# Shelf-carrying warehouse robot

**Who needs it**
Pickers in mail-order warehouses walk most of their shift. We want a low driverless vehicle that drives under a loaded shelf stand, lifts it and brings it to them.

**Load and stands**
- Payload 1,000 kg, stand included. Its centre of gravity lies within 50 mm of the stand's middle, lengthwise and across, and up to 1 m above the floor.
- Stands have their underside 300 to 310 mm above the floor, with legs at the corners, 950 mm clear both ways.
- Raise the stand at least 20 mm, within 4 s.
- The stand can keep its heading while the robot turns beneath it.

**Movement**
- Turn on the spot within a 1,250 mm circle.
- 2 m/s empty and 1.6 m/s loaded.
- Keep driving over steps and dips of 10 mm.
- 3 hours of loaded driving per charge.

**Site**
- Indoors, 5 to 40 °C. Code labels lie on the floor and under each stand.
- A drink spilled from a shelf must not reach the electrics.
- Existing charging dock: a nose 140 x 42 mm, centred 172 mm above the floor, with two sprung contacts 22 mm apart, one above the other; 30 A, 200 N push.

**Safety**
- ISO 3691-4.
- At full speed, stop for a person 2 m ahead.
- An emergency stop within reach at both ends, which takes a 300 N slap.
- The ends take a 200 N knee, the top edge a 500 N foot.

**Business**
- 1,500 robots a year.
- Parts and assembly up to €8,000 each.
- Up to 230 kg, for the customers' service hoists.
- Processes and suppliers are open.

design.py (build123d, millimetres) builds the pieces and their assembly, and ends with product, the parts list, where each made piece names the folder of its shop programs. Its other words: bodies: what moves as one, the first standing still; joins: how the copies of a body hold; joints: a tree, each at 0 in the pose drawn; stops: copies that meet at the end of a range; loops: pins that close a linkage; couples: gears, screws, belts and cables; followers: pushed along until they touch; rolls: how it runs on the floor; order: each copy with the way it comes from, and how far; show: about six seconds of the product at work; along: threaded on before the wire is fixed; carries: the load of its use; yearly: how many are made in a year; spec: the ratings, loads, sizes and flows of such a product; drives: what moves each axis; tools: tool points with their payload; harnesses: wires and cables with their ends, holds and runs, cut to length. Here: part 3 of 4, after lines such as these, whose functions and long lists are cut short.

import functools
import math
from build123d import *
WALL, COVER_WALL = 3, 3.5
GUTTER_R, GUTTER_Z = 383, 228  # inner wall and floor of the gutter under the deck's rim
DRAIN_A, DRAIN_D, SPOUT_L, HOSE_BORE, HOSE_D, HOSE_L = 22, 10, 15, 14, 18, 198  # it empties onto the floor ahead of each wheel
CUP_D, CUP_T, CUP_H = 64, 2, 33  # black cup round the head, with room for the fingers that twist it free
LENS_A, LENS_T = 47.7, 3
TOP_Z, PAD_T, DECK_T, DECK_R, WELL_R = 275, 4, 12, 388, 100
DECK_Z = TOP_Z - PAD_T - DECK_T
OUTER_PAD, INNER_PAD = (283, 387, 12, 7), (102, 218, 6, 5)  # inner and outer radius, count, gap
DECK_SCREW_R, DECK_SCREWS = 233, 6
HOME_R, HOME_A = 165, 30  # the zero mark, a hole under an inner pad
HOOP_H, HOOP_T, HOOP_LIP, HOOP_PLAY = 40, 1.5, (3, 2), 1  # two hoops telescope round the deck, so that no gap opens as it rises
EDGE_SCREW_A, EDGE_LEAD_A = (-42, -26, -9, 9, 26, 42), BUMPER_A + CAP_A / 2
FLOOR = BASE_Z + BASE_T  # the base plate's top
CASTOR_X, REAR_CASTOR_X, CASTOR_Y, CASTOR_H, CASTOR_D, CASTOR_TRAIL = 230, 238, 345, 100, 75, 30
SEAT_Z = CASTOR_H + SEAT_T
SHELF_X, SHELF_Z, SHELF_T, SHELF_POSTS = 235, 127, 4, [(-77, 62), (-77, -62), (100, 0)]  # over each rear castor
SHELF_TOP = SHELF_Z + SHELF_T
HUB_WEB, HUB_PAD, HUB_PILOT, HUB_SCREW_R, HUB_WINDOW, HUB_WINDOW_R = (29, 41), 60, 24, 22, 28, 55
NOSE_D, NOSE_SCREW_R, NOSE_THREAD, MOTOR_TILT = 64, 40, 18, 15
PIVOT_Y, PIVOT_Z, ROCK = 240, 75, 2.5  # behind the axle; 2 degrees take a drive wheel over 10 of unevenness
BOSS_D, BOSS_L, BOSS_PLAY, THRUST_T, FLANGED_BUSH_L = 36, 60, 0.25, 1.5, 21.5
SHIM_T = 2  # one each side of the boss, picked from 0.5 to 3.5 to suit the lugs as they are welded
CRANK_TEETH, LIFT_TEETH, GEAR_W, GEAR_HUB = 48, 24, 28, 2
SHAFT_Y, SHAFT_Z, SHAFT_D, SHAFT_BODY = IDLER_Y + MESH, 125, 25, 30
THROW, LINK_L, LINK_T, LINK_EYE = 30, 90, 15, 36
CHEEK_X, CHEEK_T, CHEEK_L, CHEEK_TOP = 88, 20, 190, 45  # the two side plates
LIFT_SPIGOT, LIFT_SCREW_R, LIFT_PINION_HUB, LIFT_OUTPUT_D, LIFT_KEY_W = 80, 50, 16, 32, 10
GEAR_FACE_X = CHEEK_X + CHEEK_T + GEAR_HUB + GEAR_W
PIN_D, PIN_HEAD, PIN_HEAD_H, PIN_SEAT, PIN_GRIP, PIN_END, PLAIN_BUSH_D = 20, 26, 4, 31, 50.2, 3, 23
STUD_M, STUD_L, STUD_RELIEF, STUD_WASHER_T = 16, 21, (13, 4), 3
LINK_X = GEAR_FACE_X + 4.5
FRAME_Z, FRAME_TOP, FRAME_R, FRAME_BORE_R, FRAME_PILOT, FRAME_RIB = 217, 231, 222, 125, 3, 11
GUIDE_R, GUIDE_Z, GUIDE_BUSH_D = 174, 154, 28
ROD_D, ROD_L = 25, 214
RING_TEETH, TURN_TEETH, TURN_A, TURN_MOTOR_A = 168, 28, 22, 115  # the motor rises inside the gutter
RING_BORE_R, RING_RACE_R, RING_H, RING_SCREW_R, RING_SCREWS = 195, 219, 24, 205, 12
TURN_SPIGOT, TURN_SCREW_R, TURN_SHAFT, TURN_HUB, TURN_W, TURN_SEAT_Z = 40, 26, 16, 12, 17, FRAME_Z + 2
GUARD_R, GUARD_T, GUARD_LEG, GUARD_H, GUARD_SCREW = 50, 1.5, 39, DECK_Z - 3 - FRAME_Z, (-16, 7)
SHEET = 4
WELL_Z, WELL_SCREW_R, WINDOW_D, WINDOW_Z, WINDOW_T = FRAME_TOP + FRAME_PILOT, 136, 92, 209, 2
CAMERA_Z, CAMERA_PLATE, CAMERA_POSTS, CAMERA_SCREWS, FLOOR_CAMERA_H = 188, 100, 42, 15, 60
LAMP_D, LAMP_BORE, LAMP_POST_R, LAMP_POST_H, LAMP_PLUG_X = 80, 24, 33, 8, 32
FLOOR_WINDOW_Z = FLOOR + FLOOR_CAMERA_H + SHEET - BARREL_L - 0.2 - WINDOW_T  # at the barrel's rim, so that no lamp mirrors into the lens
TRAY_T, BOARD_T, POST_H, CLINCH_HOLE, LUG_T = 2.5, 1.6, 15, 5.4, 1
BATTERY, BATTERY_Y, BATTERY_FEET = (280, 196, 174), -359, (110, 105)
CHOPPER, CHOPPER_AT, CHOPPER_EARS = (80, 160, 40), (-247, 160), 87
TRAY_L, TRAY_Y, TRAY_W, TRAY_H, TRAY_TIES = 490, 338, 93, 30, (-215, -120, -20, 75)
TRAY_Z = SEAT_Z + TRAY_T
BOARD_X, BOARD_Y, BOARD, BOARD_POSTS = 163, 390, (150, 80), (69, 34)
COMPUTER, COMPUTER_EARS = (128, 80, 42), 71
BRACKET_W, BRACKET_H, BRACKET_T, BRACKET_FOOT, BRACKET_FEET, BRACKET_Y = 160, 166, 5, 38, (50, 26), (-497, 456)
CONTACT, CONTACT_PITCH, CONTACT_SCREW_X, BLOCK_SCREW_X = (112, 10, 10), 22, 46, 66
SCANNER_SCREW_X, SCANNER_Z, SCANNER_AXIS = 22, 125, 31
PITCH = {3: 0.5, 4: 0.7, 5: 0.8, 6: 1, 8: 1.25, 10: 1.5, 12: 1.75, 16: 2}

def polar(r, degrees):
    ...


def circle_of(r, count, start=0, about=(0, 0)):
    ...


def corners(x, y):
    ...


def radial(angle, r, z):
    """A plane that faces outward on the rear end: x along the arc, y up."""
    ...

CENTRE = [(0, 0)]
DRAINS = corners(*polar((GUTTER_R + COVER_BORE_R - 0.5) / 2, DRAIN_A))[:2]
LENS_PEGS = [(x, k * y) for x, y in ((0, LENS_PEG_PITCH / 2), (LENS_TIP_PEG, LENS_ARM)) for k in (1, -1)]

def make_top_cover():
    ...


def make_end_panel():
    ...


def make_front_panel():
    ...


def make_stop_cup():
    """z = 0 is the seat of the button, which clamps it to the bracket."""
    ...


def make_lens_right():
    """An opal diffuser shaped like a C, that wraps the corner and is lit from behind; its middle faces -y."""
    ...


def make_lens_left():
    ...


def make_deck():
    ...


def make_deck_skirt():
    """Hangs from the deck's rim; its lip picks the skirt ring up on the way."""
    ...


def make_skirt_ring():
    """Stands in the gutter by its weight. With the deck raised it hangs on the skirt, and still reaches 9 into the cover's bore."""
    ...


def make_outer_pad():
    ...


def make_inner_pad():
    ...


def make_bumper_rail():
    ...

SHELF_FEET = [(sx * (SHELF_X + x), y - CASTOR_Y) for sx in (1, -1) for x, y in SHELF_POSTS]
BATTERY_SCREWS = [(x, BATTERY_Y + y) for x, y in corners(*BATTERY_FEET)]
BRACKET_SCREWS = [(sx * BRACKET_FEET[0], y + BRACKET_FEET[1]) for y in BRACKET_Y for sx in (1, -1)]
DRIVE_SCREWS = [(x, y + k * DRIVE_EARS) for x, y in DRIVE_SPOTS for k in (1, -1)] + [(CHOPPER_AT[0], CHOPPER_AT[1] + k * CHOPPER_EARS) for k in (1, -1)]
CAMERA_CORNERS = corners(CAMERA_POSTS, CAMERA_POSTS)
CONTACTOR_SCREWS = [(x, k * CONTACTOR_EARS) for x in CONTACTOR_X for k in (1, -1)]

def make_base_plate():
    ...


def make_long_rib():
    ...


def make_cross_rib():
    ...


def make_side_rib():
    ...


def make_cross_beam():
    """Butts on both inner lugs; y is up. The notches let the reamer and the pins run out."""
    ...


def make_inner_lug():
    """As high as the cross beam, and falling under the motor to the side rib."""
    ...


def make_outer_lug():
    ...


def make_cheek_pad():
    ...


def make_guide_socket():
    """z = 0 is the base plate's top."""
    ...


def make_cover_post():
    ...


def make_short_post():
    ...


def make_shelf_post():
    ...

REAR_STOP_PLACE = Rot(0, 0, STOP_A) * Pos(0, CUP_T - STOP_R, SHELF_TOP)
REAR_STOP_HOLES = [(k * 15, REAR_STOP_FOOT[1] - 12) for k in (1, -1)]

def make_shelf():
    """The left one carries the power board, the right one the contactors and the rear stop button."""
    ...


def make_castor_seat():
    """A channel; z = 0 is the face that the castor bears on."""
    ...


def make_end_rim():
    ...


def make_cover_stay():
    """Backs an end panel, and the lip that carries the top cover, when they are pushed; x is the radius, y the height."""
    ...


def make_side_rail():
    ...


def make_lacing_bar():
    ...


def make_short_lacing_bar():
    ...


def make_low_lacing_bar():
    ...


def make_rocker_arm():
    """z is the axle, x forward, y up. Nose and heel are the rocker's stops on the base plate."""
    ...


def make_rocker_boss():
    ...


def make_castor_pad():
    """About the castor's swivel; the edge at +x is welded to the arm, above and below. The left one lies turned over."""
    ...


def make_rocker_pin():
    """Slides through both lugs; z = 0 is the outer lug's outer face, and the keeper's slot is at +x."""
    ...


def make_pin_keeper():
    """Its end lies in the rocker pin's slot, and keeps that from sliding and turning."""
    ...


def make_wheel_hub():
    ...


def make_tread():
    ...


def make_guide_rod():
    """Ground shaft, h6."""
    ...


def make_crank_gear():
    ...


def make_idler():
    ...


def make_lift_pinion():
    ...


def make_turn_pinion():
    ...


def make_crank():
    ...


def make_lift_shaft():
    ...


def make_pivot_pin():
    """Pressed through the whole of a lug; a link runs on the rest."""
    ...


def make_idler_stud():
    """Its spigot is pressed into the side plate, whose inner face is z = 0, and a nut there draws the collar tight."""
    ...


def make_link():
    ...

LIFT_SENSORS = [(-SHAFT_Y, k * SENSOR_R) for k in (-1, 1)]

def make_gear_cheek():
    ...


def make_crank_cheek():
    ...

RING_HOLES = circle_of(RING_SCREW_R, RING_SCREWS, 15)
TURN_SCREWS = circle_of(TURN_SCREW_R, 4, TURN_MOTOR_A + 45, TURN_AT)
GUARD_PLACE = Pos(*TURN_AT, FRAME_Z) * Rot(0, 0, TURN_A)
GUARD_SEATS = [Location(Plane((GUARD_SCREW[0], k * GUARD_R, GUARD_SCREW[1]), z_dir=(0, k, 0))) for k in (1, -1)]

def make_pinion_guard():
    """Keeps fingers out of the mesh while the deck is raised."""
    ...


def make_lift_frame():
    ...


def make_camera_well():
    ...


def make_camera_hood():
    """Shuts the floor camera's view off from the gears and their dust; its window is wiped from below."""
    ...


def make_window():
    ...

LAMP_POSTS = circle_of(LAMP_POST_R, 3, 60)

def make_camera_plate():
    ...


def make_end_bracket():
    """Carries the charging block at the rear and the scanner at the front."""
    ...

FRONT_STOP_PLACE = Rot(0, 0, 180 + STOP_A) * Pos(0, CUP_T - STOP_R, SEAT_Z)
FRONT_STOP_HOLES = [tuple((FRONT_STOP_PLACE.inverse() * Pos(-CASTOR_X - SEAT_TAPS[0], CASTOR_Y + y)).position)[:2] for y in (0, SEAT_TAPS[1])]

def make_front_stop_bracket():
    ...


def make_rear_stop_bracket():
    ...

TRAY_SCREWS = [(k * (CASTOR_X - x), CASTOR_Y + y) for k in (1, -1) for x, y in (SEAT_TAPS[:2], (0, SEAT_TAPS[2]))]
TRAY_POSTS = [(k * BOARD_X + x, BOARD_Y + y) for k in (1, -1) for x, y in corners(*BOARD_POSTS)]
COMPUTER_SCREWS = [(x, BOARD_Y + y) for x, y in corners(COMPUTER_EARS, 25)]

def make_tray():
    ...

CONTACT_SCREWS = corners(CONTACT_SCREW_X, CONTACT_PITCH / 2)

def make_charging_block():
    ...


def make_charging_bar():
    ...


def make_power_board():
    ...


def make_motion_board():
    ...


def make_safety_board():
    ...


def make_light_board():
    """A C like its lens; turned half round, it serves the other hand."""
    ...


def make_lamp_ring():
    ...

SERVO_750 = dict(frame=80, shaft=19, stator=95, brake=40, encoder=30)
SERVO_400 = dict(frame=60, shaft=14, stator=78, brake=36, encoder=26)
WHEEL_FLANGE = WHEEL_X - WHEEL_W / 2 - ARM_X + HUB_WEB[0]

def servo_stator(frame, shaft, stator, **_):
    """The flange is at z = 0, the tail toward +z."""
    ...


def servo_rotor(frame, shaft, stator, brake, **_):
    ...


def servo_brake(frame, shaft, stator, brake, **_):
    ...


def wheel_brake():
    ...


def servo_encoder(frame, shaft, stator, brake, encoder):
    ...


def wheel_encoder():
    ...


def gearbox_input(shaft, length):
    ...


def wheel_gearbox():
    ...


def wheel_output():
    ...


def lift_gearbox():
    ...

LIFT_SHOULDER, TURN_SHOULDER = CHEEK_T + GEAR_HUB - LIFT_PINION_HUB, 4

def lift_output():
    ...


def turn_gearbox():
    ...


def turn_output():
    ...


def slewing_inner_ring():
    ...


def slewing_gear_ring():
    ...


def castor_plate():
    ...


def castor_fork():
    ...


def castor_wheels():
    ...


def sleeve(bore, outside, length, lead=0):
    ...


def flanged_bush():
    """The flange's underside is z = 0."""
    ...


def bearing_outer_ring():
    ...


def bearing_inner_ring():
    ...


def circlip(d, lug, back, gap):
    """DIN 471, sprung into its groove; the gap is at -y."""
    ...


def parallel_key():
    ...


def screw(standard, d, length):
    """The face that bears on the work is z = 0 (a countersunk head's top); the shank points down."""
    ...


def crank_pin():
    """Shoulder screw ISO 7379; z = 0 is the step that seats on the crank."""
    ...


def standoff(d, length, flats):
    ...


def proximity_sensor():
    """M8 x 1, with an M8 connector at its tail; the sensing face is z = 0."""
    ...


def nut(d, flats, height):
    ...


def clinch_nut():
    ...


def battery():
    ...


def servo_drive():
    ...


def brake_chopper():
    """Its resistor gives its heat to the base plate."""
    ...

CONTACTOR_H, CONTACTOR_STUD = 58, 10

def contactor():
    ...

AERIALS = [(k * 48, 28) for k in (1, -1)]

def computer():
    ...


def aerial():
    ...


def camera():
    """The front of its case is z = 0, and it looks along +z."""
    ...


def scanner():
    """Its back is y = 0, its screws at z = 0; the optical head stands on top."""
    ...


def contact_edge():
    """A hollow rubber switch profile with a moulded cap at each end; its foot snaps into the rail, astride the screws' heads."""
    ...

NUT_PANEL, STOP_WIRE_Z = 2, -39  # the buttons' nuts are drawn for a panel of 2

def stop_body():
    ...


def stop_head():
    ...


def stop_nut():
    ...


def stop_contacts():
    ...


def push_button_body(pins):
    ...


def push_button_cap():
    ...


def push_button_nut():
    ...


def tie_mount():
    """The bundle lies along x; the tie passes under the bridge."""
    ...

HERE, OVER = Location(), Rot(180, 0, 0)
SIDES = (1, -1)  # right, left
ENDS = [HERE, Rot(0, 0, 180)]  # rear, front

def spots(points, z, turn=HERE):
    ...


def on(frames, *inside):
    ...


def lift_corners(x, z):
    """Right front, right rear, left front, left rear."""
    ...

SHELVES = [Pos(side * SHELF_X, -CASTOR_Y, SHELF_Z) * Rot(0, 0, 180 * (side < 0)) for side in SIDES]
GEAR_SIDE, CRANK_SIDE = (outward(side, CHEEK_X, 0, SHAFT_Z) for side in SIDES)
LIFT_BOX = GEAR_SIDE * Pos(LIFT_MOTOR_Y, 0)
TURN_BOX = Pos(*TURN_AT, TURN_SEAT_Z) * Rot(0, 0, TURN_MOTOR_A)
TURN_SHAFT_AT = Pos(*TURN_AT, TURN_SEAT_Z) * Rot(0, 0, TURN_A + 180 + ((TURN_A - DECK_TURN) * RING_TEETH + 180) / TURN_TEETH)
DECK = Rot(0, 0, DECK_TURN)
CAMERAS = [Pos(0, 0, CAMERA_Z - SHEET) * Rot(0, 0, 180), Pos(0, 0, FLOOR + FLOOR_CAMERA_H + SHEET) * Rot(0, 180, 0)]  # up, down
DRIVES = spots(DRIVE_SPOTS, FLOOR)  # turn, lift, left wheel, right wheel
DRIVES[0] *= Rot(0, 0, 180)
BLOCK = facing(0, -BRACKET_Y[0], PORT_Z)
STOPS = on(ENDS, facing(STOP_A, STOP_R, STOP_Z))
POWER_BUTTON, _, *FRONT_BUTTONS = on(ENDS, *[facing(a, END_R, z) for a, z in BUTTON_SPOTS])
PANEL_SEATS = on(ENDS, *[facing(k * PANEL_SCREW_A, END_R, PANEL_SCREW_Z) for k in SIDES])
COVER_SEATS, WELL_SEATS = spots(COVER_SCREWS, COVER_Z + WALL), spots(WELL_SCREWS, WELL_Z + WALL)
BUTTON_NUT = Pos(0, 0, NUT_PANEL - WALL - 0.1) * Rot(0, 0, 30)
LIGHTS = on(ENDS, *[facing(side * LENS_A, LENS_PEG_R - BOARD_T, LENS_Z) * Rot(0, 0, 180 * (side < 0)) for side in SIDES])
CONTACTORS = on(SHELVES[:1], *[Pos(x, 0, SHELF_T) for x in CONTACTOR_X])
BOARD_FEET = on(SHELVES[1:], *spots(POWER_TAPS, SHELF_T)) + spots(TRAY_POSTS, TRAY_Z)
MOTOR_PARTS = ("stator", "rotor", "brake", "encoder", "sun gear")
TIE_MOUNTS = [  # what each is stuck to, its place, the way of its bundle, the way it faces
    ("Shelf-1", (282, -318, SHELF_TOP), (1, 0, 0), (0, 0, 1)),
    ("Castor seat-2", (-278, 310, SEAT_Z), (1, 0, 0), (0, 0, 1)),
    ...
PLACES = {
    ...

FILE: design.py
    "Lift pinion washer": [LIFT_BOX * Pos(0, 0, GEAR_FACE_X - CHEEK_X)],
    "Lift pinion screw": [LIFT_BOX * Pos(0, 0, GEAR_FACE_X - CHEEK_X + 3)],
    "Link": lift_corners(LINK_X, SHAFT_Z - THROW),
    "Link bush": on(lift_corners(LINK_X, SHAFT_Z - THROW), HERE, Pos(0, LINK_L)),
    "Crank pin": lift_corners(GEAR_FACE_X, SHAFT_Z - THROW),
    "Lift frame": [HERE],
    "Proximity sensor": on([CRANK_SIDE], *spots(LIFT_SENSORS, CHEEK_T + 0.5)) + [Pos(*polar(HOME_R, HOME_A), DECK_Z - 1.5)],
    "Sensor nut": on([CRANK_SIDE], *spots(LIFT_SENSORS, 0, OVER)) + [Pos(*polar(HOME_R, HOME_A), WELL_Z)],
    "Slewing inner ring": [Pos(0, 0, FRAME_TOP)],
    "Slewing gear ring": [DECK * Pos(0, 0, DECK_Z - RING_H)],
    "Ring screw": spots(RING_HOLES, FRAME_TOP + RING_H - 9),
    "Turn gearbox": [TURN_BOX],
    "Turn output": [TURN_SHAFT_AT],
    "Turn gearbox screw": spots(TURN_SCREWS, FRAME_TOP),
    "Turn pinion": [TURN_SHAFT_AT * Pos(0, 0, TURN_SHOULDER)],
    "Turn pinion washer": [TURN_SHAFT_AT * Pos(0, 0, TURN_SHOULDER + TURN_HUB + TURN_W)],
    "Turn pinion screw": [TURN_SHAFT_AT * Pos(0, 0, TURN_SHOULDER + TURN_HUB + TURN_W + 1.6)],
    "Pinion guard": [GUARD_PLACE],
    "Guard screw": on(on([GUARD_PLACE], *GUARD_SEATS), Pos(0, 0, GUARD_T)),
    "Deck": [DECK * Pos(0, 0, DECK_Z)],
    "Deck skirt": [DECK * Pos(0, 0, DECK_Z + DECK_T - HOOP_H)],
    "Skirt ring": [Pos(0, 0, GUTTER_Z)],
    "Deck screw": on([DECK], *spots(circle_of(DECK_SCREW_R, DECK_SCREWS), DECK_Z + DECK_T)),
    **{name: [DECK * Rot(0, 0, (k + 0.5) * 360 / count) * Pos(0, 0, TOP_Z - PAD_T) for k in range(count)] for name, count in (("Outer pad", OUTER_PAD[2]), ("Inner pad", INNER_PAD[2]))},
    "Camera well": [HERE],
    "Well screw": on(WELL_SEATS, Pos(0, 0, 1)),
    "Camera hood": [HERE],
    "Window": [Pos(0, 0, WINDOW_Z), Pos(0, 0, FLOOR_WINDOW_Z)],
    "Camera plate": CAMERAS,
    "Camera": CAMERAS,
    "Camera screw": on(CAMERAS, *spots(corners(CAMERA_SCREWS, CAMERA_SCREWS), SHEET)),
    "Lamp post": on(CAMERAS, *spots(LAMP_POSTS, SHEET)),
    "Lamp ring": on(CAMERAS, Pos(0, 0, SHEET + LAMP_POST_H)),
    "Lamp screw": on(CAMERAS, *spots(LAMP_POSTS, SHEET + LAMP_POST_H + BOARD_T)),
    "Boss screw": spots(CAMERA_CORNERS, CAMERA_Z - SHEET, OVER),
    "Camera post": spots(CAMERA_CORNERS, FLOOR),
    "Camera post screw": spots(CAMERA_CORNERS, FLOOR + FLOOR_CAMERA_H + SHEET),
    "Battery": [Pos(0, BATTERY_Y, FLOOR)],
    "Battery screw": spots(BATTERY_SCREWS, FLOOR + 4),
    "Servo drive": DRIVES,
    "Brake chopper": [Pos(*CHOPPER_AT, FLOOR)],
    "Drive screw": spots(DRIVE_SCREWS, FLOOR + 4),
    "Contactor": CONTACTORS,
    "Contactor screw": on(SHELVES[:1], *spots(CONTACTOR_SCREWS, SHELF_T + 4)),
    "Terminal nut": on(CONTACTORS, *[Pos(0, k * CONTACTOR_STUD, CONTACTOR_H + LUG_T) for k in SIDES]),
    "Tray": [Pos(0, TRAY_Y, SEAT_Z)],
    "Tray screw": spots(TRAY_SCREWS, TRAY_Z),
    "Board post": BOARD_FEET,
    "Clinch nut": spots(TRAY_POSTS + COMPUTER_SCREWS, SEAT_Z, OVER),
    "Board screw": on(BOARD_FEET, Pos(0, 0, POST_H + BOARD_T)),
    "Power board": [Pos(-SHELF_X, -CASTOR_Y, SHELF_TOP + POST_H)],
    "Motion board": [Pos(-BOARD_X, BOARD_Y, TRAY_Z + POST_H)],
    "Safety board": [Pos(BOARD_X, BOARD_Y, TRAY_Z + POST_H)],
    "Computer": [Pos(0, BOARD_Y, TRAY_Z)],
    "Aerial": spots([(x, BOARD_Y + y) for x, y in AERIALS], TRAY_Z + COMPUTER[2]),
    "Computer screw": spots(COMPUTER_SCREWS, TRAY_Z + 3),
    "End bracket": [Pos(0, y, FLOOR) for y in BRACKET_Y],
    "Bracket screw": spots(BRACKET_SCREWS, FLOOR + BRACKET_T),
    "Scanner": [Pos(0, BRACKET_Y[1] + BRACKET_T, SCANNER_Z)],
    "Scanner screw": spots([(k * SCANNER_SCREW_X, BRACKET_Y[1]) for k in SIDES], SCANNER_Z, Rot(90, 0, 0)),
    "Charging block": [BLOCK],
    "Block screw": on([BLOCK], *[Pos(k * BLOCK_SCREW_X, 0, WALL) for k in SIDES]),
    "Charging bar": on([BLOCK], *[Pos(0, k * CONTACT_PITCH / 2, WALL) for k in SIDES]),
    "Bar screw": on([BLOCK], *spots(CONTACT_SCREWS, 0, OVER)),
    "Terminal screw": on([BLOCK], *spots([(0, k * CONTACT_PITCH / 2) for k in SIDES], WALL - LUG_T, OVER)),
    "Front stop bracket": [FRONT_STOP_PLACE],
    "Rear stop bracket": [REAR_STOP_PLACE],
    "Stop bracket screw": on([REAR_STOP_PLACE], *spots(REAR_STOP_HOLES, SHEET)) + on([FRONT_STOP_PLACE], *spots(FRONT_STOP_HOLES, SHEET)),
    "Stop cup": STOPS,
    "Stop button body": STOPS,
    "Stop button head": STOPS,
    "Stop button nut": on(STOPS, Pos(0, 0, NUT_PANEL - CUP_T - SHEET)),
    "Stop button contacts": [STOPS[0] * Rot(0, 0, -90), STOPS[1]],
    "End panel": ENDS[:1],
    "Front panel": ENDS[1:],
    "Panel sleeve": on(PANEL_SEATS, Pos(0, 0, -WALL)),
    "Panel washer": PANEL_SEATS,
    "Panel screw": on(PANEL_SEATS, Pos(0, 0, 1)),
    "Lens right": on(ENDS, Rot(0, 0, LENS_A)),
    "Lens left": on(ENDS, Rot(0, 0, -LENS_A)),
    "Light board": LIGHTS,
    "Light screw": on(LIGHTS, *spots(LENS_PEGS, 0, OVER)),
    "Power button body": [POWER_BUTTON],
    "Power button cap": [POWER_BUTTON],
    "Power button nut": [POWER_BUTTON * BUTTON_NUT],
    "Service button body": FRONT_BUTTONS,
    "Service button cap": FRONT_BUTTONS,
    "Service button nut": on(FRONT_BUTTONS, BUTTON_NUT),
    "Tie mount": [Location(Plane(at, x_dir=along, z_dir=out)) for _, at, along, out in TIE_MOUNTS],
    "Top cover": [HERE],
    "Drain hose": spots(DRAINS, GUTTER_Z - WALL - HOSE_L),
    "Cover sleeve": on(WELL_SEATS + COVER_SEATS, Pos(0, 0, -WALL)),
    "Cover washer": WELL_SEATS + COVER_SEATS,
    "Cover screw": on(COVER_SEATS, Pos(0, 0, 1)),
}
PLACES["Pin circlip"] = on(PLACES["Idler stud"] + PLACES["Pivot pin"], Pos(0, 0, PIN_GRIP + 0.05))

# Class 8.8 or better. Every screw in metal, but for those on cable lugs, takes medium thread-locker; the crank pins take strong.
# The idler studs' nuts take medium thread-locker and 130 N m.
SCREWS = {
    "Castor screw": ("ISO4762", 8, 16), "Edge screw": ("ISO7380", 4, 6), "Floor screw": ("ISO7380", 8, 20), "Shelf screw": ("ISO7380", 6, 14),
    "Wheel gearbox screw": ("ISO4762", 6, 30), "Hub screw": ("ISO4762", 6, 18), "Lift gearbox screw": ("ISO4762", 8, 25), "Lift pinion screw": ("ISO4762", 12, 20),
    "Ring screw": ("ISO4762", 8, 30), "Turn gearbox screw": ("ISO7380", 5, 20), "Turn pinion screw": ("ISO7380", 6, 12), "Deck screw": ("ISO10642", 8, 25),
    "Well screw": ("ISO7380", 5, 12), "Camera screw": ("ISO7045", 3, 10), "Lamp screw": ("ISO7045", 3, 6), "Boss screw": ("TAPPING", 4.2, 13),
    "Camera post screw": ("ISO4762", 4, 10), "Battery screw": ("ISO4762", 6, 12), "Drive screw": ("ISO4762", 4, 10), "Contactor screw": ("ISO4762", 4, 10),
    "Tray screw": ("ISO4762", 4, 8), "Board screw": ("ISO4762", 4, 8), "Computer screw": ("ISO4762", 4, 8), "Bracket screw": ("ISO4762", 6, 12),
    "Scanner screw": ("ISO7380", 4, 12), "Block screw": ("ISO7380", 4, 8), "Bar screw": ("ISO7380", 5, 12), "Stop bracket screw": ("ISO4762", 4, 12),
    "Panel screw": ("ISO7380", 4, 10), "Light screw": ("TAPPING", 2.9, 9.5), "Cover screw": ("ISO7380", 5, 12), "Guard screw": ("ISO7380", 4, 10), "Terminal screw": ("ISO4762", 5, 10),
    "Cheek screw": ("ISO7380", 8, 30), "Keeper screw": ("ISO4762", 6, 16),
}


def placed(name, piece):
    return [place * piece for place in PLACES[name]]

def screws(name):
    return placed(name, screw(*SCREWS[name]))


if __name__ == "__main__":
    assembly = Compound(children=[
        *placed("Base plate", make_base_plate()),  # Base plate
        *placed("Long rib", make_long_rib()),  # Long rib
        *placed("Cross rib", make_cross_rib()),  # Cross rib
        *placed("Side rib", make_side_rib()),  # Side rib
        *placed("Cross beam", make_cross_beam()),  # Cross beam
        *placed("Inner lug", make_inner_lug()),  # Inner lug
        *placed("Outer lug", make_outer_lug()),  # Outer lug
        *placed("Guide socket", make_guide_socket()),  # Guide socket
        *placed("Cheek pad", make_cheek_pad()),  # Cheek pad
        *placed("Castor seat", make_castor_seat()),  # Castor seat
        *placed("End rim", make_end_rim()),  # End rim
        *placed("Cover stay", make_cover_stay()),  # Cover stay
        *placed("Side rail", make_side_rail()),  # Side rail
        *placed("Lacing bar", make_lacing_bar()),  # Lacing bar
        *placed("Short lacing bar", make_short_lacing_bar()),  # Short lacing bar
        *placed("Low lacing bar", make_low_lacing_bar()),  # Low lacing bar
        *placed("Bumper rail", make_bumper_rail()),  # Bumper rail
        *placed("Guide rod", make_guide_rod()),  # Guide rod
        *placed("Cover post", make_cover_post()),  # Cover post
        *placed("Short post", make_short_post()),  # Short post
        *placed("Shelf post", make_shelf_post()),  # Shelf post
        *placed("Shelf", make_shelf()),  # Shelf
        *placed("Rocker arm", make_rocker_arm()),  # Rocker arm
        *placed("Rocker boss", make_rocker_boss()),  # Rocker boss
        *placed("Castor pad", make_castor_pad()),  # Castor pad
        *placed("Rocker pin", make_rocker_pin()),  # Rocker pin
        *placed("Pin keeper", make_pin_keeper()),  # Pin keeper
        *placed("Wheel hub", make_wheel_hub()),  # Wheel hub
        *placed("Tread", make_tread()),  # Tread
        *placed("Gear cheek", make_gear_cheek()),  # Gear cheek
        *placed("Crank cheek", make_crank_cheek()),  # Crank cheek
        *placed("Lift shaft", make_lift_shaft()),  # Lift shaft
        *placed("Crank gear", make_crank_gear()),  # Crank gear
        *placed("Idler", make_idler()),  # Idler
        *placed("Lift pinion", make_lift_pinion()),  # Lift pinion
        *placed("Turn pinion", make_turn_pinion()),  # Turn pinion
        *placed("Crank", make_crank()),  # Crank
        *placed("Pivot pin", make_pivot_pin()),  # Pivot pin
        *placed("Idler stud", make_idler_stud()),  # Idler stud
        *placed("Link", make_link()),  # Link
        *placed("Lift frame", make_lift_frame()),  # Lift frame
        *placed("Pinion guard", make_pinion_guard()),  # Pinion guard
        *placed("Deck", make_deck()),  # Deck
        *placed("Deck skirt", make_deck_skirt()),  # Deck skirt
        *placed("Skirt ring", make_skirt_ring()),  # Skirt ring
        *placed("Outer pad", make_outer_pad()),  # Outer pad
        *placed("Inner pad", make_inner_pad()),  # Inner pad
        *placed("Camera well", make_camera_well()),  # Camera well
        *placed("Camera hood", make_camera_hood()),  # Camera hood
        *placed("Window", make_window()),  # Window
        *placed("Camera plate", make_camera_plate()),  # Camera plate
        *placed("Tray", make_tray()),  # Tray
        *placed("End bracket", make_end_bracket()),  # End bracket
        *placed("Front stop bracket", make_front_stop_bracket()),  # Front stop bracket
        *placed("Rear stop bracket", make_rear_stop_bracket()),  # Rear stop bracket
        *placed("Charging block", make_charging_block()),  # Charging block
        *placed("Charging bar", make_charging_bar()),  # Charging bar
        *placed("Top cover", make_top_cover()),  # Top cover
        *placed("End panel", make_end_panel()),  # End panel
        *placed("Front panel", make_front_panel()),  # Front panel
        *placed("Stop cup", make_stop_cup()),  # Stop cup
        *placed("Lens right", make_lens_right()),  # Lens right
        *placed("Lens left", make_lens_left()),  # Lens left
        *placed("Power board", make_power_board()),  # Power board
        *placed("Motion board", make_motion_board()),  # Motion board
        *placed("Safety board", make_safety_board()),  # Safety board
        *placed("Light board", make_light_board()),  # Light board
        *placed("Lamp ring", make_lamp_ring()),  # Lamp ring
        *placed("Castor plate", castor_plate()),  # Castor plate
        *placed("Castor fork", castor_fork()),  # Castor fork
        *placed("Castor wheels", castor_wheels()),  # Castor wheels
        *placed("Contact edge", contact_edge()),  # Contact edge
        *placed("Dowel", sleeve(0, 6, 24, 0.6)),  # Dowel
        *placed("Rocker bush", flanged_bush()),  # Rocker bush
        *placed("Rocker shim", sleeve(PIN_D + 0.1, 28, SHIM_T)),  # Rocker shim
        *placed("Guide bush", sleeve(ROD_D + 0.08, GUIDE_BUSH_D, 25, 0.4)),  # Guide bush
        *placed("Wheel gearbox", wheel_gearbox()),  # Wheel gearbox
        *placed("Wheel output", wheel_output()),  # Wheel output
        *placed("Wheel sun gear", gearbox_input(19, 64)),  # Wheel sun gear
        *placed("Wheel stator", servo_stator(**SERVO_750)),  # Wheel stator
        *placed("Wheel rotor", servo_rotor(**SERVO_750)),  # Wheel rotor
        *placed("Wheel brake", wheel_brake()),  # Wheel brake
        *placed("Wheel encoder", wheel_encoder()),  # Wheel encoder
        *placed("Lift gearbox", lift_gearbox()),  # Lift gearbox
        *placed("Lift output", lift_output()),  # Lift output
        *placed("Lift sun gear", gearbox_input(19, 84)),  # Lift sun gear
        *placed("Lift stator", servo_stator(**SERVO_750)),  # Lift stator
        *placed("Lift rotor", servo_rotor(**SERVO_750)),  # Lift rotor
        *placed("Lift brake", servo_brake(**SERVO_750)),  # Lift brake
        *placed("Lift encoder", servo_encoder(**SERVO_750)),  # Lift encoder
        *placed("Turn gearbox", turn_gearbox()),  # Turn gearbox
        *placed("Turn output", turn_output()),  # Turn output
        *placed("Turn sun gear", gearbox_input(14, 24)),  # Turn sun gear
        *placed("Turn stator", servo_stator(**SERVO_400)),  # Turn stator
        *placed("Turn rotor", servo_rotor(**SERVO_400)),  # Turn rotor
        *placed("Turn brake", servo_brake(**SERVO_400)),  # Turn brake
        *placed("Turn encoder", servo_encoder(**SERVO_400)),  # Turn encoder
        *placed("Bearing outer ring", bearing_outer_ring()),  # Bearing outer ring
        *placed("Bearing inner ring", bearing_inner_ring()),  # Bearing inner ring
        *placed("Key", parallel_key()),  # Key
        *placed("Shim", sleeve(SHAFT_D + 0.1, 35, GEAR_HUB)),  # Shim
        *placed("Shaft circlip", circlip(SHAFT_D, 4.4, 3, 4.2)),  # Shaft circlip
        *placed("Pin circlip", circlip(PIN_D, 4, 2.6, 3.6)),  # Pin circlip
        *placed("Long bush", sleeve(PIN_D + 0.04, PLAIN_BUSH_D, 25, 0.4)),  # Long bush
        *placed("Link bush", sleeve(PIN_D + 0.04, PLAIN_BUSH_D, LINK_T, 0.4)),  # Link bush
        *placed("Crank pin", crank_pin()),  # Crank pin
        *placed("Stud washer", sleeve(17, 30, STUD_WASHER_T)),  # Stud washer
        *placed("Stud nut", nut(STUD_M, 24, 14.8)),  # Stud nut
        *placed("Lift pinion washer", sleeve(13, 37, 3)),  # Lift pinion washer
        *placed("Turn pinion washer", sleeve(6.4, 18, 1.6)),  # Turn pinion washer
        *placed("Proximity sensor", proximity_sensor()),  # Proximity sensor
        *placed("Sensor nut", nut(8, 13, 4)),  # Sensor nut
        *placed("Slewing inner ring", slewing_inner_ring()),  # Slewing inner ring
        *placed("Slewing gear ring", slewing_gear_ring()),  # Slewing gear ring
        *placed("Camera", camera()),  # Camera
        *placed("Lamp post", standoff(3, LAMP_POST_H, 5.5)),  # Lamp post
        *placed("Camera post", standoff(4, FLOOR_CAMERA_H, 7)),  # Camera post
        *placed("Board post", standoff(4, POST_H, 7)),  # Board post
        *placed("Battery", battery()),  # Battery
        *placed("Servo drive", servo_drive()),  # Servo drive
        *placed("Brake chopper", brake_chopper()),  # Brake chopper
        *placed("Contactor", contactor()),  # Contactor
        *placed("Clinch nut", clinch_nut()),  # Clinch nut
        *placed("Terminal nut", nut(5, 8, 4.7)),  # Terminal nut
        *placed("Computer", computer()),  # Computer
        *placed("Aerial", aerial()),  # Aerial
        *placed("Scanner", scanner()),  # Scanner
        *placed("Stop button body", stop_body()),  # Stop button body
        *placed("Stop button head", stop_head()),  # Stop button head
        *placed("Stop button nut", stop_nut()),  # Stop button nut
        *placed("Stop button contacts", stop_contacts()),  # Stop button contacts
        *placed("Power button body", push_button_body(4)),  # Power button body
        *placed("Power button cap", push_button_cap()),  # Power button cap
        *placed("Power button nut", push_button_nut()),  # Power button nut
        *placed("Service button body", push_button_body(2)),  # Service button body
        *placed("Service button cap", push_button_cap()),  # Service button cap
        *placed("Service button nut", push_button_nut()),  # Service button nut
        *placed("Panel washer", sleeve(4.3, 12, 1)),  # Panel washer
        *placed("Cover washer", sleeve(5.3, 15, 1)),  # Cover washer
        *placed("Panel sleeve", sleeve(4.3, 7, WALL)),  # Panel sleeve
        *placed("Cover sleeve", sleeve(5.3, 8, WALL)),  # Cover sleeve
        *placed("Tie mount", tie_mount()),  # Tie mount
        *placed("Drain hose", sleeve(HOSE_BORE, HOSE_D, HOSE_L)),  # Drain hose
        *screws("Castor screw"),  # Castor screw
        *screws("Edge screw"),  # Edge screw
        *screws("Floor screw"),  # Floor screw
        *screws("Cheek screw"),  # Cheek screw
        *screws("Keeper screw"),  # Keeper screw
        *screws("Shelf screw"),  # Shelf screw
        *screws("Wheel gearbox screw"),  # Wheel gearbox screw
        *screws("Hub screw"),  # Hub screw
        *screws("Lift gearbox screw"),  # Lift gearbox screw
        *screws("Lift pinion screw"),  # Lift pinion screw
        *screws("Ring screw"),  # Ring screw
        *screws("Turn gearbox screw"),  # Turn gearbox screw
        *screws("Turn pinion screw"),  # Turn pinion screw
        *screws("Deck screw"),  # Deck screw
        *screws("Well screw"),  # Well screw
        *screws("Camera screw"),  # Camera screw
        *screws("Lamp screw"),  # Lamp screw
        *screws("Boss screw"),  # Boss screw
        *screws("Camera post screw"),  # Camera post screw
        *screws("Battery screw"),  # Battery screw
        *screws("Drive screw"),  # Drive screw
        *screws("Contactor screw"),  # Contactor screw
        *screws("Tray screw"),  # Tray screw
        *screws("Board screw"),  # Board screw
        *screws("Computer screw"),  # Computer screw
        *screws("Bracket screw"),  # Bracket screw
        *screws("Scanner screw"),  # Scanner screw
        *screws("Block screw"),  # Block screw
        *screws("Bar screw"),  # Bar screw
        *screws("Stop bracket screw"),  # Stop bracket screw
        *screws("Panel screw"),  # Panel screw
        *screws("Light screw"),  # Light screw
        *screws("Cover screw"),  # Cover screw
        *screws("Guard screw"),  # Guard screw
        *screws("Terminal screw"),  # Terminal screw
    ])


# ---------------------------------------------------------------- pieces

CHASSIS, BLACK = "#55565a paint", "#141416 plastic"
MADE = {
    "Base plate": ("structural steel S355", CHASSIS),
    "Long rib": ("structural steel S355", CHASSIS),
    "Cross rib": ("structural steel S355", CHASSIS),
    "Side rib": ("structural steel S355", CHASSIS),
    "Castor seat": ("structural steel S355", CHASSIS),
    "End rim": ("structural steel S355", CHASSIS),
    "Cover stay": ("mild steel S235", CHASSIS),
    "Side rail": ("mild steel S235", CHASSIS),
    "Lacing bar": ("mild steel S235", CHASSIS),
    "Low lacing bar": ("mild steel S235", CHASSIS),
    "Bumper rail": ("aluminium 6063-T6", "aluminium"),
    "Cross beam": ("structural steel S355", CHASSIS),
    "Guide rod": ("hardened shaft steel", "ground steel"),
    "Shelf": ("mild steel S235", "zinc steel"),
    "Rocker boss": ("structural steel S355", CHASSIS),
    "Rocker arm": ("structural steel S355", CHASSIS),
    "Wheel hub": ("aluminium A356", "aluminium"),
    "Tread": ("TPU", "#3a3a3c plastic"),
    "Gear cheek": ("aluminium 6061-T6", "aluminium"),
    "Crank cheek": ("aluminium 6061-T6", "aluminium"),
    "Lift shaft": ("alloy steel 42CrMo4", "blackened steel"),
    "Crank gear": ("alloy steel 42CrMo4", "blackened steel"),
    "Idler": ("alloy steel 42CrMo4", "blackened steel"),
    "Lift pinion": ("alloy steel 42CrMo4", "blackened steel"),
    "Turn pinion": ("alloy steel 42CrMo4", "blackened steel"),
    "Crank": ("steel C45", "blackened steel"),
    "Pivot pin": ("alloy steel 42CrMo4", "blackened steel"),
    "Link": ("structural steel S355", "blackened steel"),
    "Lift frame": ("aluminium A356", "aluminium"),
    "Pinion guard": ("steel DC01", "zinc steel"),
    "Deck": ("aluminium 6061-T6", "#222325 paint"),
    "Outer pad": ("rubber NBR", "black rubber"),
    "Inner pad": ("rubber NBR", "black rubber"),
    "Camera well": ("ABS V0", BLACK),
    "Window": ("acrylic", "clear"),
    "Camera plate": ("mild steel S235", "zinc steel"),
    "Tray": ("steel DC01", "zinc steel"),
    "End bracket": ("mild steel S235", "black paint"),
    "Front stop bracket": ("mild steel S235", "black paint"),
    "Charging block": ("PA6-GF30 V0", BLACK),
    "Charging bar": ("copper", "nickel"),
    "Top cover": ("ABS V0", "#f2a91c plastic"),
    "End panel": ("ABS V0", BLACK),
    "Front panel": ("ABS V0", BLACK),
    "Lens right": ("PC", "#dcdcea plastic"),
    "Lens left": ("PC", "#dcdcea plastic"),
    "Power board": ("FR4", "green plastic"),
    "Motion board": ("FR4", "green plastic"),
    "Safety board": ("FR4", "green plastic"),
    "Light board": ("FR4", "white plastic"),
    "Lamp ring": ("FR4", "green plastic"),
    "Inner lug": ("structural steel S355", CHASSIS),
    "Outer lug": ("structural steel S355", CHASSIS),
    "Guide socket": ("structural steel S355", CHASSIS),
    "Castor pad": ("structural steel S355", CHASSIS),
    "Rocker pin": ("alloy steel 42CrMo4", "blackened steel"),
    "Cover post": ("aluminium 6061-T6", "aluminium"),
    "Shelf post": ("aluminium 6061-T6", "aluminium"),
    "Rear stop bracket": ("mild steel S235", "black paint"),
    "Camera hood": ("ABS V0", BLACK),
    "Cheek pad": ("structural steel S355", CHASSIS),
    "Short lacing bar": ("mild steel S235", CHASSIS),
    "Short post": ("aluminium 6061-T6", "aluminium"),
    "Pin keeper": ("mild steel S235", "zinc steel"),
    "Deck skirt": ("aluminium 6063-T6", "black anodised aluminium"),
    "Skirt ring": ("aluminium 6063-T6", "black anodised aluminium"),
    "Stop cup": ("ABS V0", BLACK),
    "Idler stud": ("alloy steel 42CrMo4", "blackened steel"),
}


def thread(d, start, end, male=False, pitch=None):
    return {"male": male, "d": d, "pitch": pitch or PITCH[d], "from": list(start), "to": list(end)}


def tapped(points, d, z0, z1):
    return [thread(d, (x, y, z0), (x, y, z1)) for x, y in points]


def stud(d, z0, z1, pitch=None):
    return [thread(d, (0, 0, z0), (0, 0, z1), True, pitch)]


def bought(name, material, finish, grams, threads=None):
    return {"bought": name, "material": material, "finish": finish, "grams": grams, **({"threads": threads} if threads else {})}


def gearmotor(unit, name, grams, case_threads, output_threads):
    # in a right-angle gearbox the "sun gear" is the input hub of the bevel stage
    looks = (("gearbox", "aluminium", case_threads), ("output", "steel", output_threads), ("sun gear", "steel", None), ("stator", "black paint", None), ("rotor", "steel", None),
             ("brake", "dark grey paint", None), ("encoder", "black paint", None))
    return {f"{unit} {part}": bought(name, "steel" if finish == "steel" else "aluminium", finish, mass, threads) for (part, finish, threads), mass in zip(looks, grams)}


def push_button(unit, name, cap):
    return {f"{unit} button body": bought(name, "stainless steel 304", "stainless steel", 21.6, stud(19, 0, -16, 1)), f"{unit} button cap": bought(name, "stainless steel 304", cap, 3.6),
            f"{unit} button nut": bought(name, "nickel brass", "nickel", 4.2, [thread(19, (0, 0, -NUT_PANEL), (0, 0, -NUT_PANEL - 3), pitch=1)])}


def post(d, length, flats, grams):
    return bought(f"male-female hexagon standoff M{d} x {length} + {2 * d}, {flats} across flats, brass", "brass", "brass", grams, stud(d, -1.5 * PITCH[d], -2 * d) + tapped(CENTRE, d, length, length - 2 * d))


CASTOR = "twin-wheel swivel castor, plate 100 x 85 with holes on 80 x 60, 75 x 25 polyurethane on iron, 100 high, offset 30, 450 kg"
SLEWING = "sealed four-point slewing bearing 390 x 510 x 28, outer gear module 3, 168 teeth, static 150 kN"
STOP = "emergency stop button 22 mm, 40 mm head, twist release, 2 NC"
BEARING = "shielded spherical roller bearing 22205 ZZ, 25 x 52 x 18, static 44 kN"
PC = "fanless vision computer 24 V 15 W with CAN, USB and two Wi-Fi aerials"
LINED = "mild steel strip with sintered bronze and PTFE lining"
BOUGHT = {
    **{name: {"bought": f"{standard} {'' if standard == 'TAPPING' else 'M'}{d}x{length}"} for name, (standard, d, length) in SCREWS.items()},
    **gearmotor("Wheel", "servo gearmotor 48 V 750 W 2.39 N m 3000 rpm, 24 V 10 W stopping brake 3.2 N m, encoder with a separate 24 V A/B track, right-angle planetary gearbox 15:1, 100 N m, sealed wheel flange for 6 kN",
                (2300, 1450, 270, 1400, 850, 600, 150),
                tapped(circle_of(NOSE_SCREW_R, 12, 15), 6, 0, -NOSE_THREAD), tapped(circle_of(HUB_SCREW_R, 8), 6, WHEEL_FLANGE, 40.2)),
    **gearmotor("Lift", "servo gearmotor 48 V 750 W 2.39 N m 3000 rpm, 24 V brake, encoder, planetary gearbox 115 frame 150:1, 230 N m, 370 N m peak, shaft 32 in taper roller bearings for 12 kN radial",
                (5400, 2200, 270, 1400, 850, 600, 150),
                tapped(circle_of(LIFT_SCREW_R, 4, 45), 8, 0, -18), tapped(CENTRE, 12, GEAR_FACE_X - CHEEK_X - 0.5, GEAR_FACE_X - CHEEK_X - 20.5)),
    **gearmotor("Turn", "servo gearmotor 48 V 400 W 1.27 N m 3000 rpm, 24 V brake, encoder, right-angle planetary gearbox 25:1, 40 N m, output bearings for 1.5 kN radial", (1300, 450, 70, 800, 400, 380, 90),
                tapped(circle_of(TURN_SCREW_R, 4, 45), 5, 0, -12), tapped(CENTRE, 6, TURN_SHOULDER + TURN_HUB + TURN_W - 0.5, TURN_SHOULDER + TURN_HUB + TURN_W - 20.5)),
    "Castor plate": bought(CASTOR, "steel", "zinc steel", 660),
    "Castor fork": bought(CASTOR, "steel", "zinc steel", 570),
    "Castor wheels": bought(CASTOR, "polyurethane on iron", "#3a3a3c plastic", 850),
    "Slewing inner ring": bought(SLEWING, "bearing steel", "steel", 5600),
    "Slewing gear ring": bought(SLEWING, "bearing steel", "blackened steel", 8600, tapped(circle_of(DECK_SCREW_R, DECK_SCREWS), 8, RING_H, 0)),
    "Contact edge": bought("safety contact edge 22 x 20 x 900, hollow EPDM profile with end caps, 12 mm travel, 8k2 end resistor, M8 connector", "rubber EPDM", "black rubber", 190),
    "Dowel": {"bought": "ISO2338 6x24"},
    "Panel washer": bought("large or penny washer ISO7093 M4, 12 x 1, zinc steel", "steel", "zinc steel", 0.8),
    "Cover washer": bought("large or penny washer ISO7093 M5, 15 x 1, zinc steel", "steel", "zinc steel", 1.2),
    "Panel sleeve": bought("round spacer M4 x 3, plain, outside 7, zinc steel", "steel", "zinc steel", 0.6),  # the sleeves take the screws' preload off the plastic
    "Cover sleeve": bought("round spacer M5 x 3, plain, outside 8, zinc steel", "steel", "zinc steel", 0.7),
    "Clinch nut": {"bought": "CLINCH M4"},
    "Terminal nut": {"bought": "ISO4032 M5"},
    "Sensor nut": {"bought": "ISO4035 M8x1"},
    "Stud washer": {"bought": f"ISO7089 M{STUD_M}"},
    "Stud nut": {"bought": f"ISO4032 M{STUD_M}"},
    "Bearing outer ring": bought(BEARING, "bearing steel", "steel", 130),
    "Bearing inner ring": bought(BEARING, "bearing steel", "steel", 50),
    "Rocker bush": bought("flanged composite bush 20 x 23 x 21.5, flange 30", LINED, "tin-plated steel", 19),
    "Guide bush": bought("wrapped composite bush 25 x 28 x 25", LINED, "tin-plated steel", 23.4),
    "Long bush": bought("wrapped composite bush 20 x 23 x 25", LINED, "tin-plated steel", 19),
    "Link bush": bought("wrapped composite bush 20 x 23 x 15", LINED, "tin-plated steel", 11.4),
    "Key": bought("parallel key DIN6885 A 8 x 7 x 25, steel C45", "steel C45", "bright steel", 10.2),
    "Shim": bought("support ring 25 x 35 x 2, steel, DIN 988", "steel", "bright steel", 7.4),
    "Rocker shim": bought("support ring 20 x 28 x 2, steel, DIN 988", "steel", "bright steel", 4.7),
    "Shaft circlip": bought("shaft circlip DIN 471 25 x 1.2, groove 23.9 x 1.3", "spring steel", "blackened spring steel", 1.8),
    "Pin circlip": bought("shaft circlip DIN 471 20 x 1.2, groove 19 x 1.3", "spring steel", "blackened spring steel", 1.3),
    "Crank pin": bought("shoulder screw 20 x 20, M16, ISO 7379, 12.9", "alloy steel", "blackened steel", 155, stud(16, 0, -22)),
    "Lift pinion washer": bought("large or penny washer ISO7093 M12, 37 x 3, zinc steel", "steel", "zinc steel", 22),
    "Turn pinion washer": bought("large or penny washer ISO7093 M6, 18 x 1.6, zinc steel", "steel", "zinc steel", 2.8),
    "Proximity sensor": bought("inductive proximity sensor M8 x 40, 24 V PNP, 3 mm range on any metal, M8 connector", "stainless steel 304", "stainless steel", 12, stud(8, 0, -40, 1)),
    "Camera": bought("USB code-reading camera 40 x 40, 5 V 1.5 W, global shutter, with lens", "aluminium", "black paint", 85, tapped(corners(CAMERA_SCREWS, CAMERA_SCREWS), 3, 0, -8)),
    "Lamp post": post(3, LAMP_POST_H, 5.5, 1.8),
    "Board post": post(4, POST_H, 7, 5.4),
    "Camera post": post(4, FLOOR_CAMERA_H, 7, 21),
    "Battery": bought("lithium-ion battery pack 48 V 40 Ah in a steel case, 60 A, 120 A peak, with BMS protection, thermistors, CAN, a remotely switched output and a switched and fused charging inlet", "steel", "#23407a paint", 18000),
    "Servo drive": bought("servo drive 48 V 20 A, 60 A peak, CANopen, isolated 24 V logic, two safe-torque-off inputs that also cut its 24 V brake output", "aluminium", "dark grey paint", 330),
    "Brake chopper": bought("brake chopper for a 48 V bus, switching at 57 V, with a resistor of 1.5 ohms, 100 W, 3 kJ a stop", "aluminium", "aluminium", 800),
    "Contactor": bought("sealed DC contactor 100 A, coil 24 V 3 W, with mirror contact", "pa6", "black plastic", 190,
                        [thread(5, (0, k * CONTACTOR_STUD, CONTACTOR_H), (0, k * CONTACTOR_STUD, CONTACTOR_H + 10), True) for k in SIDES]),
    "Computer": bought(PC, "aluminium", "aluminium", 600),
    "Aerial": bought(PC, "pa6", "black plastic", 10),
    "Scanner": bought("safety laser scanner 24 V 4 W, 270 degrees, two safety outputs and a warning output, four field sets to 2 m, chosen by two complementary pairs of inputs", "pc", "black plastic", 300,
                      [thread(4, (k * SCANNER_SCREW_X, 0, 0), (k * SCANNER_SCREW_X, 10, 0)) for k in SIDES]),
    "Stop button body": bought(STOP, "pa6", "black plastic", 14, stud(22, -13, -0.5, 1.5)),
    "Stop button head": bought(STOP, "pa6", "red plastic", 14),
    "Stop button nut": bought(STOP, "pa6", "grey plastic", 4, [thread(22, (0, 0, -NUT_PANEL - 6), (0, 0, -NUT_PANEL), pitch=1.5)]),
    "Stop button contacts": bought(STOP, "pa6", "grey plastic", 28),
    **push_button("Power", "panel push button 19 mm, latching, flush, 2 A, lit blue 24 V, with socket", "#4a55ff plastic"),
    **push_button("Service", "panel push button 19 mm, momentary, flush, 2 A, with socket", "stainless steel"),
    "Tie mount": bought("self-adhesive cable tie mount 19 x 19", "pa66", "white plastic", 1),
    "Drain hose": bought(f"EPDM hose {HOSE_BORE} x {HOSE_D}, {HOSE_L} long", "rubber EPDM", "black rubber", 23),
}
for dark in ("Deck screw", "Block screw"):
    BOUGHT[dark]["finish"] = "blackened steel"


def some(name, *numbers):
    """Those copies of a piece, or all of them."""
    return [f"{name}-{k}" for k in numbers or range(1, len(PLACES[name]) + 1)]


def set_of(number, *names):
    return [f"{name}-{number}" for name in names]


def place_of(copy):
    name, _, number = copy.rpartition("-")
    return PLACES[name][int(number) - 1]


def point(copy, at=(0, 0, 0)):
    return [round(v, 3) for v in (place_of(copy) * Pos(*at)).position]


def way(copy, along=(0, 0, 1)):
    return [round(v, 5) + 0.0 for v in (place_of(copy) * Pos(*along)).position - place_of(copy).position]


# ---------------------------------------------------------------- bodies and joints

LINKS = ["right front link", "right rear link", "left front link", "left rear link"]
BODIES = {
    "chassis": ["Base plate-1"],
    "lift frame": ["Lift frame-1", *some("Guide bush"), *some("Pivot pin"), *some("Pin circlip", 3, 4, 5, 6), "Proximity sensor-3", "Sensor nut-3", "Tie mount-5", *some("Ring screw"),
                   *set_of(1, "Slewing inner ring", "Turn gearbox", "Turn stator", "Turn brake", "Turn encoder", "Pinion guard", "Camera well", "Window", "Camera plate", "Camera", "Lamp ring"),
                   *some("Turn gearbox screw"), *some("Guard screw"), *some("Well screw"), *some("Cover sleeve", 1, 2, 3, 4), *some("Cover washer", 1, 2, 3, 4), *some("Boss screw"),
                   *some("Camera screw", 1, 2, 3, 4), *some("Lamp post", 1, 2, 3), *some("Lamp screw", 1, 2, 3)],
    "deck": ["Slewing gear ring-1", "Deck-1", "Deck skirt-1", *some("Deck screw"), *some("Outer pad"), *some("Inner pad")],
    "skirt ring": ["Skirt ring-1"],
    **{f"{unit.lower()} pinion": set_of(1, f"{unit} output", f"{unit} pinion", f"{unit} pinion washer", f"{unit} pinion screw") for unit in ("Lift", "Turn")},
    **{f"{unit.lower()} rotor": set_of(1, f"{unit} rotor", f"{unit} sun gear") for unit in ("Lift", "Turn")},
    **{name: [f"Link-{k}", *some("Link bush", 2 * k - 1, 2 * k)] for k, name in enumerate(LINKS, 1)},
}


def hinge(name, parent, copy, moves=None, **more):
    return {"name": name, "type": "hinge", "on": parent, "moves": moves or name, "at": point(copy), "axis": way(copy), **more}


ACROSS = [1, 0, 0]
RING_RISE = DECK_Z + DECK_T + 2 * THROW - 2 * (HOOP_H - HOOP_LIP[1]) - GUTTER_Z
JOINTS = [
    hinge("lift crank", "chassis", "Crank gear-1", "front crankshaft", range=[0, 180]),
    hinge("rear crank", "chassis", "Crank gear-2", "rear crankshaft"),
    {"name": "lift", "type": "slide", "on": "chassis", "moves": "lift frame", "at": [0, 0, FRAME_TOP], "axis": [0, 0, 1], "range": [0, 2 * THROW]},
    *[hinge(name, f"{name.split()[1]} crankshaft", f"Link-{k}") for k, name in enumerate(LINKS, 1)],
    hinge("lift pinion", "chassis", "Lift output-1"),
    hinge("lift rotor", "chassis", "Lift rotor-1", axis=ACROSS),
    hinge("turntable", "lift frame", "Slewing gear ring-1", "deck"),
    hinge("turn pinion", "lift frame", "Turn output-1"),
    hinge("turn rotor", "lift frame", "Turn rotor-1"),
    {"name": "skirt ring", "type": "slide", "on": "chassis", "moves": "skirt ring", "at": [0, 0, GUTTER_Z], "axis": [0, 0, 1], "range": [0, RING_RISE]},
]
COUPLES = [  # the open gears run in adhesive grease
    {"follows": "lift pinion", "drive": "lift crank", "ratio": -CRANK_TEETH / LIFT_TEETH, "between": ["Lift pinion-1", "Crank gear-1"]},
    {"follows": "lift rotor", "drive": "lift pinion", "ratio": 150, "between": ["Lift sun gear-1", "Lift output-1"], "unit": True},
    {"follows": "front idler", "drive": "lift crank", "ratio": -CRANK_TEETH / LIFT_TEETH, "between": ["Idler-1", "Crank gear-1"]},
    {"follows": "rear idler", "drive": "front idler", "ratio": -1, "between": ["Idler-2", "Idler-1"]},
    {"follows": "rear crank", "drive": "rear idler", "ratio": -LIFT_TEETH / CRANK_TEETH, "between": ["Crank gear-2", "Idler-2"]},
    {"follows": "turn pinion", "drive": "turntable", "ratio": -RING_TEETH / TURN_TEETH, "between": ["Turn pinion-1", "Slewing gear ring-1"]},
    {"follows": "turn rotor", "drive": "turn pinion", "ratio": 25, "between": ["Turn sun gear-1", "Turn output-1"], "unit": True},
]
for k, end in enumerate(("front", "rear"), 1):
    BODIES[f"{end} crankshaft"] = set_of(k, "Lift shaft", "Crank gear", "Crank", "Shim") + [copy for name in ("Bearing inner ring", "Key", "Shaft circlip", "Crank pin") for copy in some(name, k, k + 2)]
    BODIES[f"{end} idler"] = set_of(k, "Idler", "Long bush")
    JOINTS.append(hinge(f"{end} idler", "chassis", f"Idler-{k}"))
for k, hand in enumerate(("right", "left"), 1):
    BODIES[f"{hand} rocker"] = [*set_of(k, "Rocker arm", "Rocker boss", "Castor pad", "Wheel gearbox", "Wheel stator", "Wheel brake", "Wheel encoder"), *some("Rocker bush", 2 * k - 1, 2 * k),
                                *some("Wheel gearbox screw")[6 * k - 6:6 * k], f"Castor plate-{5 - k}", *some("Castor screw")[16 - 4 * k:20 - 4 * k]]
    BODIES[f"{hand} wheel"] = set_of(k, "Wheel output", "Wheel hub", "Tread") + some("Hub screw")[8 * k - 8:8 * k]
    BODIES[f"{hand} rotor"] = set_of(k, "Wheel rotor", "Wheel sun gear")
    JOINTS += [hinge(f"{hand} rocker", "chassis", f"Rocker boss-{k}", at=point(f"Rocker boss-{k}", (0, 0, BOSS_L / 2)), range=[-ROCK, ROCK]),  # the drive wheel rises as its castor falls
               hinge(f"{hand} wheel", f"{hand} rocker", f"Wheel output-{k}", axis=[-1, 0, 0]), hinge(f"{hand} rotor", f"{hand} rocker", f"Wheel rotor-{k}")]
    COUPLES.append({"follows": f"{hand} rotor", "drive": f"{hand} wheel", "ratio": 15 * SIDES[k - 1], "between": set_of(k, "Wheel sun gear", "Wheel output"), "unit": True})
for k, carrier in enumerate(("chassis", "chassis", "left rocker", "right rocker"), 1):
    BODIES[f"castor swivel {k}"], BODIES[f"castor wheel {k}"] = [f"Castor fork-{k}"], [f"Castor wheels-{k}"]
    JOINTS += [hinge(f"castor swivel {k}", carrier, f"Castor fork-{k}"), hinge(f"castor wheel {k}", f"castor swivel {k}", f"Castor wheels-{k}")]
for name, copy, travel in (("rear stop", "Stop button head-1", 5), ("front stop", "Stop button head-2", 5), ("power button", "Power button cap-1", 2.5),
                           ("reset button", "Service button cap-1", 2.5), ("brake release", "Service button cap-2", 2.5)):
    BODIES[name] = [copy]
    JOINTS.append({"name": name, "type": "slide", "on": "chassis", "moves": name, "at": point(copy), "axis": way(copy, (0, 0, -1)), "range": [0, travel]})

WELDED = ("Cheek pad", "Guide socket", "Cross beam", "Long rib", "Cross rib", "Inner lug", "Outer lug", "Side rib", "Castor seat", "End rim", "Cover stay", "Side rail",
          "Lacing bar", "Short lacing bar", "Low lacing bar")  # MAG fillets


def joined(how, first, second):
    return [[a, second[k * len(second) // len(first)], how] for k, a in enumerate(first)]


PANELS = set_of(1, "End panel", "Front panel")
JOINS = [
    *joined("weld", [copy for name in WELDED for copy in some(name)], ["Base plate-1"]),
    *joined("weld", some("Castor seat"), some("Long rib")),
    *joined("weld", some("Side rib"), some("Long rib")),
    *joined("weld", some("Side rib"), some("Inner lug")),
    *joined("weld", some("Long rib") + some("Inner lug"), ["Cross beam-1"]),
    *joined("weld", some("Castor seat"), ["Cross rib-1"]),
    *joined("weld", some("Rocker boss"), some("Rocker arm")),
    *joined("weld", some("Castor pad"), some("Rocker arm")),
    *joined("press", some("Rocker bush"), some("Rocker boss")),
    *joined("press", some("Guide rod"), some("Guide socket")),
    *joined("snap", some("Contact edge"), some("Bumper rail")),
    *joined("press", some("Dowel"), ["Base plate-1"]),
    *joined("overmould", some("Tread"), some("Wheel hub")),
    *joined("press", some("Bearing outer ring", 1, 2), ["Gear cheek-1"]),
    *joined("press", some("Bearing inner ring", 1, 3, 2, 4), some("Lift shaft")),
    *joined("press", some("Idler stud"), ["Gear cheek-1"]),
    *joined("press", some("Pivot pin") + some("Guide bush"), ["Lift frame-1"]),
    *joined("press", some("Long bush"), some("Idler")),
    *joined("press", some("Link bush"), some("Link")),
    *joined("press", some("Clinch nut"), ["Tray-1"]),
    *joined("glue", some("Outer pad") + some("Inner pad") + some("Deck skirt"), ["Deck-1"]),
    *joined("glue", some("Window"), ["Camera well-1", "Camera hood-1"]),
    *joined("glue", some("Lens right"), PANELS),
    *joined("glue", some("Lens left"), PANELS),
    *joined("snap", some("Shaft circlip", 1, 3, 2, 4), some("Lift shaft")),
    *joined("snap", some("Pin circlip"), some("Idler stud") + some("Pivot pin")),
    *joined("glue", some("Tie mount"), [copy for copy, *_ in TIE_MOUNTS]),
    *joined("press", some("Drain hose"), ["Top cover-1"]),
]

# ---------------------------------------------------------------- order of assembly

ABOVE, BELOW = [0, 0, 1], [0, 0, -1]


def put(copies, side=ABOVE, travel=300):
    return [{"put": copies, "from": side, "travel": travel}]


def axial(copies, sign=1, travel=60):
    """Each copy comes along its own axis."""
    ways = {}
    for copy in copies:
        ways.setdefault(tuple(way(copy, (0, 0, sign))), []).append(copy)
    return [step for side, alike in ways.items() for step in put(alike, list(side), travel)]


def driven(name, first=1, last=None):
    """Screws go in along their own axes."""
    return axial(some(name)[first - 1:last], 1, SCREWS[name][2] + 12)


def group(name, first, *steps):
    return [{"group": name, "steps": [{"put": [first]}, *[step for part in steps for step in part]]}]


def unit_of(unit, k=1):
    return [f"{unit} {part}-{k}" for part in ("gearbox", "output", *MOTOR_PARTS)]


def castor_steps(k):
    return put(set_of(k, "Castor plate", "Castor fork", "Castor wheels"), BELOW) + driven("Castor screw", 4 * k - 3, 4 * k)


def drive_unit(k):
    out = way(f"Wheel output-{k}")
    inward = [-v for v in out]
    return [*group(f"wheel {k}", f"Wheel hub-{k}", put([f"Tread-{k}"], out)),  # the tread is moulded onto the primed hub, not pushed on
            *group(f"drive unit {k}", f"Rocker arm-{k}", put([f"Rocker boss-{k}"], out), put([f"Castor pad-{k}"], inward), axial(some("Rocker bush", 2 * k - 1, 2 * k)),
                   put(unit_of("Wheel", k), inward), driven("Wheel gearbox screw", 6 * k - 5, 6 * k), put([f"@wheel {k}"], out), driven("Hub screw", 8 * k - 7, 8 * k), castor_steps(5 - k)),
            *put([f"@drive unit {k}"]), *put(some("Rocker shim", 2 * k - 1, 2 * k), [0, -0.5, 0.87]), *put([f"Rocker pin-{k}"], out), *put([f"Pin keeper-{k}"]), *driven("Keeper screw", 2 * k - 1, 2 * k)]


def shelf_steps(k):
    return group(f"shelf {k}", f"Shelf-{k}", put([f"Short post-{k}"]), driven("Shelf screw", len(SHELF_FEET) + k, len(SHELF_FEET) + k)) + put([f"@shelf {k}"])


def camera_head(k):
    return group(f"camera {k}", f"Camera plate-{k}", axial([f"Camera-{k}"], -1), driven("Camera screw", 4 * k - 3, 4 * k), axial(some("Lamp post")[3 * k - 3:3 * k]), axial([f"Lamp ring-{k}"]),
                 driven("Lamp screw", 3 * k - 2, 3 * k))


def button_steps(unit, k):
    return axial(set_of(k, f"{unit} button body", f"{unit} button cap")) + axial([f"{unit} button nut-{k}"], -1)


def end_panel(k, *fittings):
    return [*group(f"end panel {k}", PANELS[k - 1], *[put([lens], way(lens, (0, -1, 0)), 60) for lens in set_of(k, "Lens right", "Lens left")], axial(some("Light board", 2 * k - 1, 2 * k), -1),
                   driven("Light screw", 8 * k - 7, 8 * k), *fittings),
            *put([f"@end panel {k}"], way(PANELS[k - 1], (0, -1, 0)), 350)]


# Service: the power button shuts the pack's output off. The skirt ring lifts out for cleaning the gutter. Deck (6 screws) and top cover (4) come off upward,
# and lay battery, fuses, boards, drives and looms open. Castors change from below. An end panel comes off after its plugs, its stop button and two screws;
# a rocker sideways under the raised lift after its shelf, posts, keeper and pin; the lift as one after its ten screws.
ORDER = [
    {"put": ["Base plate-1"]}, *[step for name in WELDED for step in put(some(name))], *castor_steps(1), *castor_steps(2),
    *[step for k in (1, 2) for step in put([f"Bumper rail-{k}"], way(f"End rim-{k}", (0, -1, 0)))], *driven("Edge screw"),
    *[step for k in (1, 2) for step in put([f"Contact edge-{k}"], way(f"End rim-{k}", radial(EDGE_LEAD_A, 0, 0).z_dir))],
    *drive_unit(1), *drive_unit(2), *put(some("Servo drive") + some("Brake chopper")), *driven("Drive screw"),
    *put(some("Dowel")), *put(some("Guide rod")), *put(some("Cover post") + some("Shelf post")), *driven("Floor screw"), *shelf_steps(1), *shelf_steps(2), *driven("Shelf screw", 1, len(SHELF_FEET)),
    *group("hood", "Camera hood-1", put(["Window-2"])), *put(["@hood"]), *put(some("Camera post")), *camera_head(2), *put(["@camera 2"]), *driven("Camera post screw"),
    *[step for k in (1, 2, 3, 4) for step in group(f"link {k}", f"Link-{k}", axial(some("Link bush", 2 * k - 1, 2 * k)))],
    *[step for k in (1, 2) for step in group(f"idler {k}", f"Idler-{k}", axial([f"Long bush-{k}"], -1))],

    *group("lift frame", "Lift frame-1", put(some("Guide bush"), BELOW), *[put([f"@link {k}"], BELOW) for k in (1, 2, 3, 4)], axial(some("Pivot pin"), -1),
           axial(some("Pin circlip", 3, 4, 5, 6), 1, 20), put(unit_of("Turn"), BELOW), driven("Turn gearbox screw"), put(["Turn pinion-1"]), put(["Turn pinion washer-1"]), driven("Turn pinion screw"),
           put(["Pinion guard-1"]), driven("Guard screw"), put(["Proximity sensor-3"]), put(["Sensor nut-3"]), axial(["Tie mount-5"], 1, 15)),
    *group("lift", "Gear cheek-1", axial(some("Idler stud")), axial(some("Stud washer")), axial(some("Stud nut")),
           *[axial(set_of(k, "Bearing outer ring", "Bearing inner ring")) for k in (1, 2)], axial(some("Lift shaft"), -1, 100),
           axial(["Crank cheek-1"], 1, 100), *[axial(set_of(k, "Bearing outer ring", "Bearing inner ring")) for k in (3, 4)], axial(some("Proximity sensor", 1, 2)), axial(some("Sensor nut", 1, 2)),
           put(unit_of("Lift"), [-1, 0, 0]), driven("Lift gearbox screw"), axial(some("Shim")), put(some("Key")), axial(some("Crank gear") + some("Crank")), axial(some("Shaft circlip")),
           *[put([f"@idler {k}"], ACROSS) for k in (1, 2)], axial(some("Pin circlip", 1, 2)), axial(["Lift pinion-1"]), axial(["Lift pinion washer-1"]), driven("Lift pinion screw"),
           put(["@lift frame"]), axial(some("Crank pin"))),
    *put(["@lift"]), *driven("Cheek screw"),
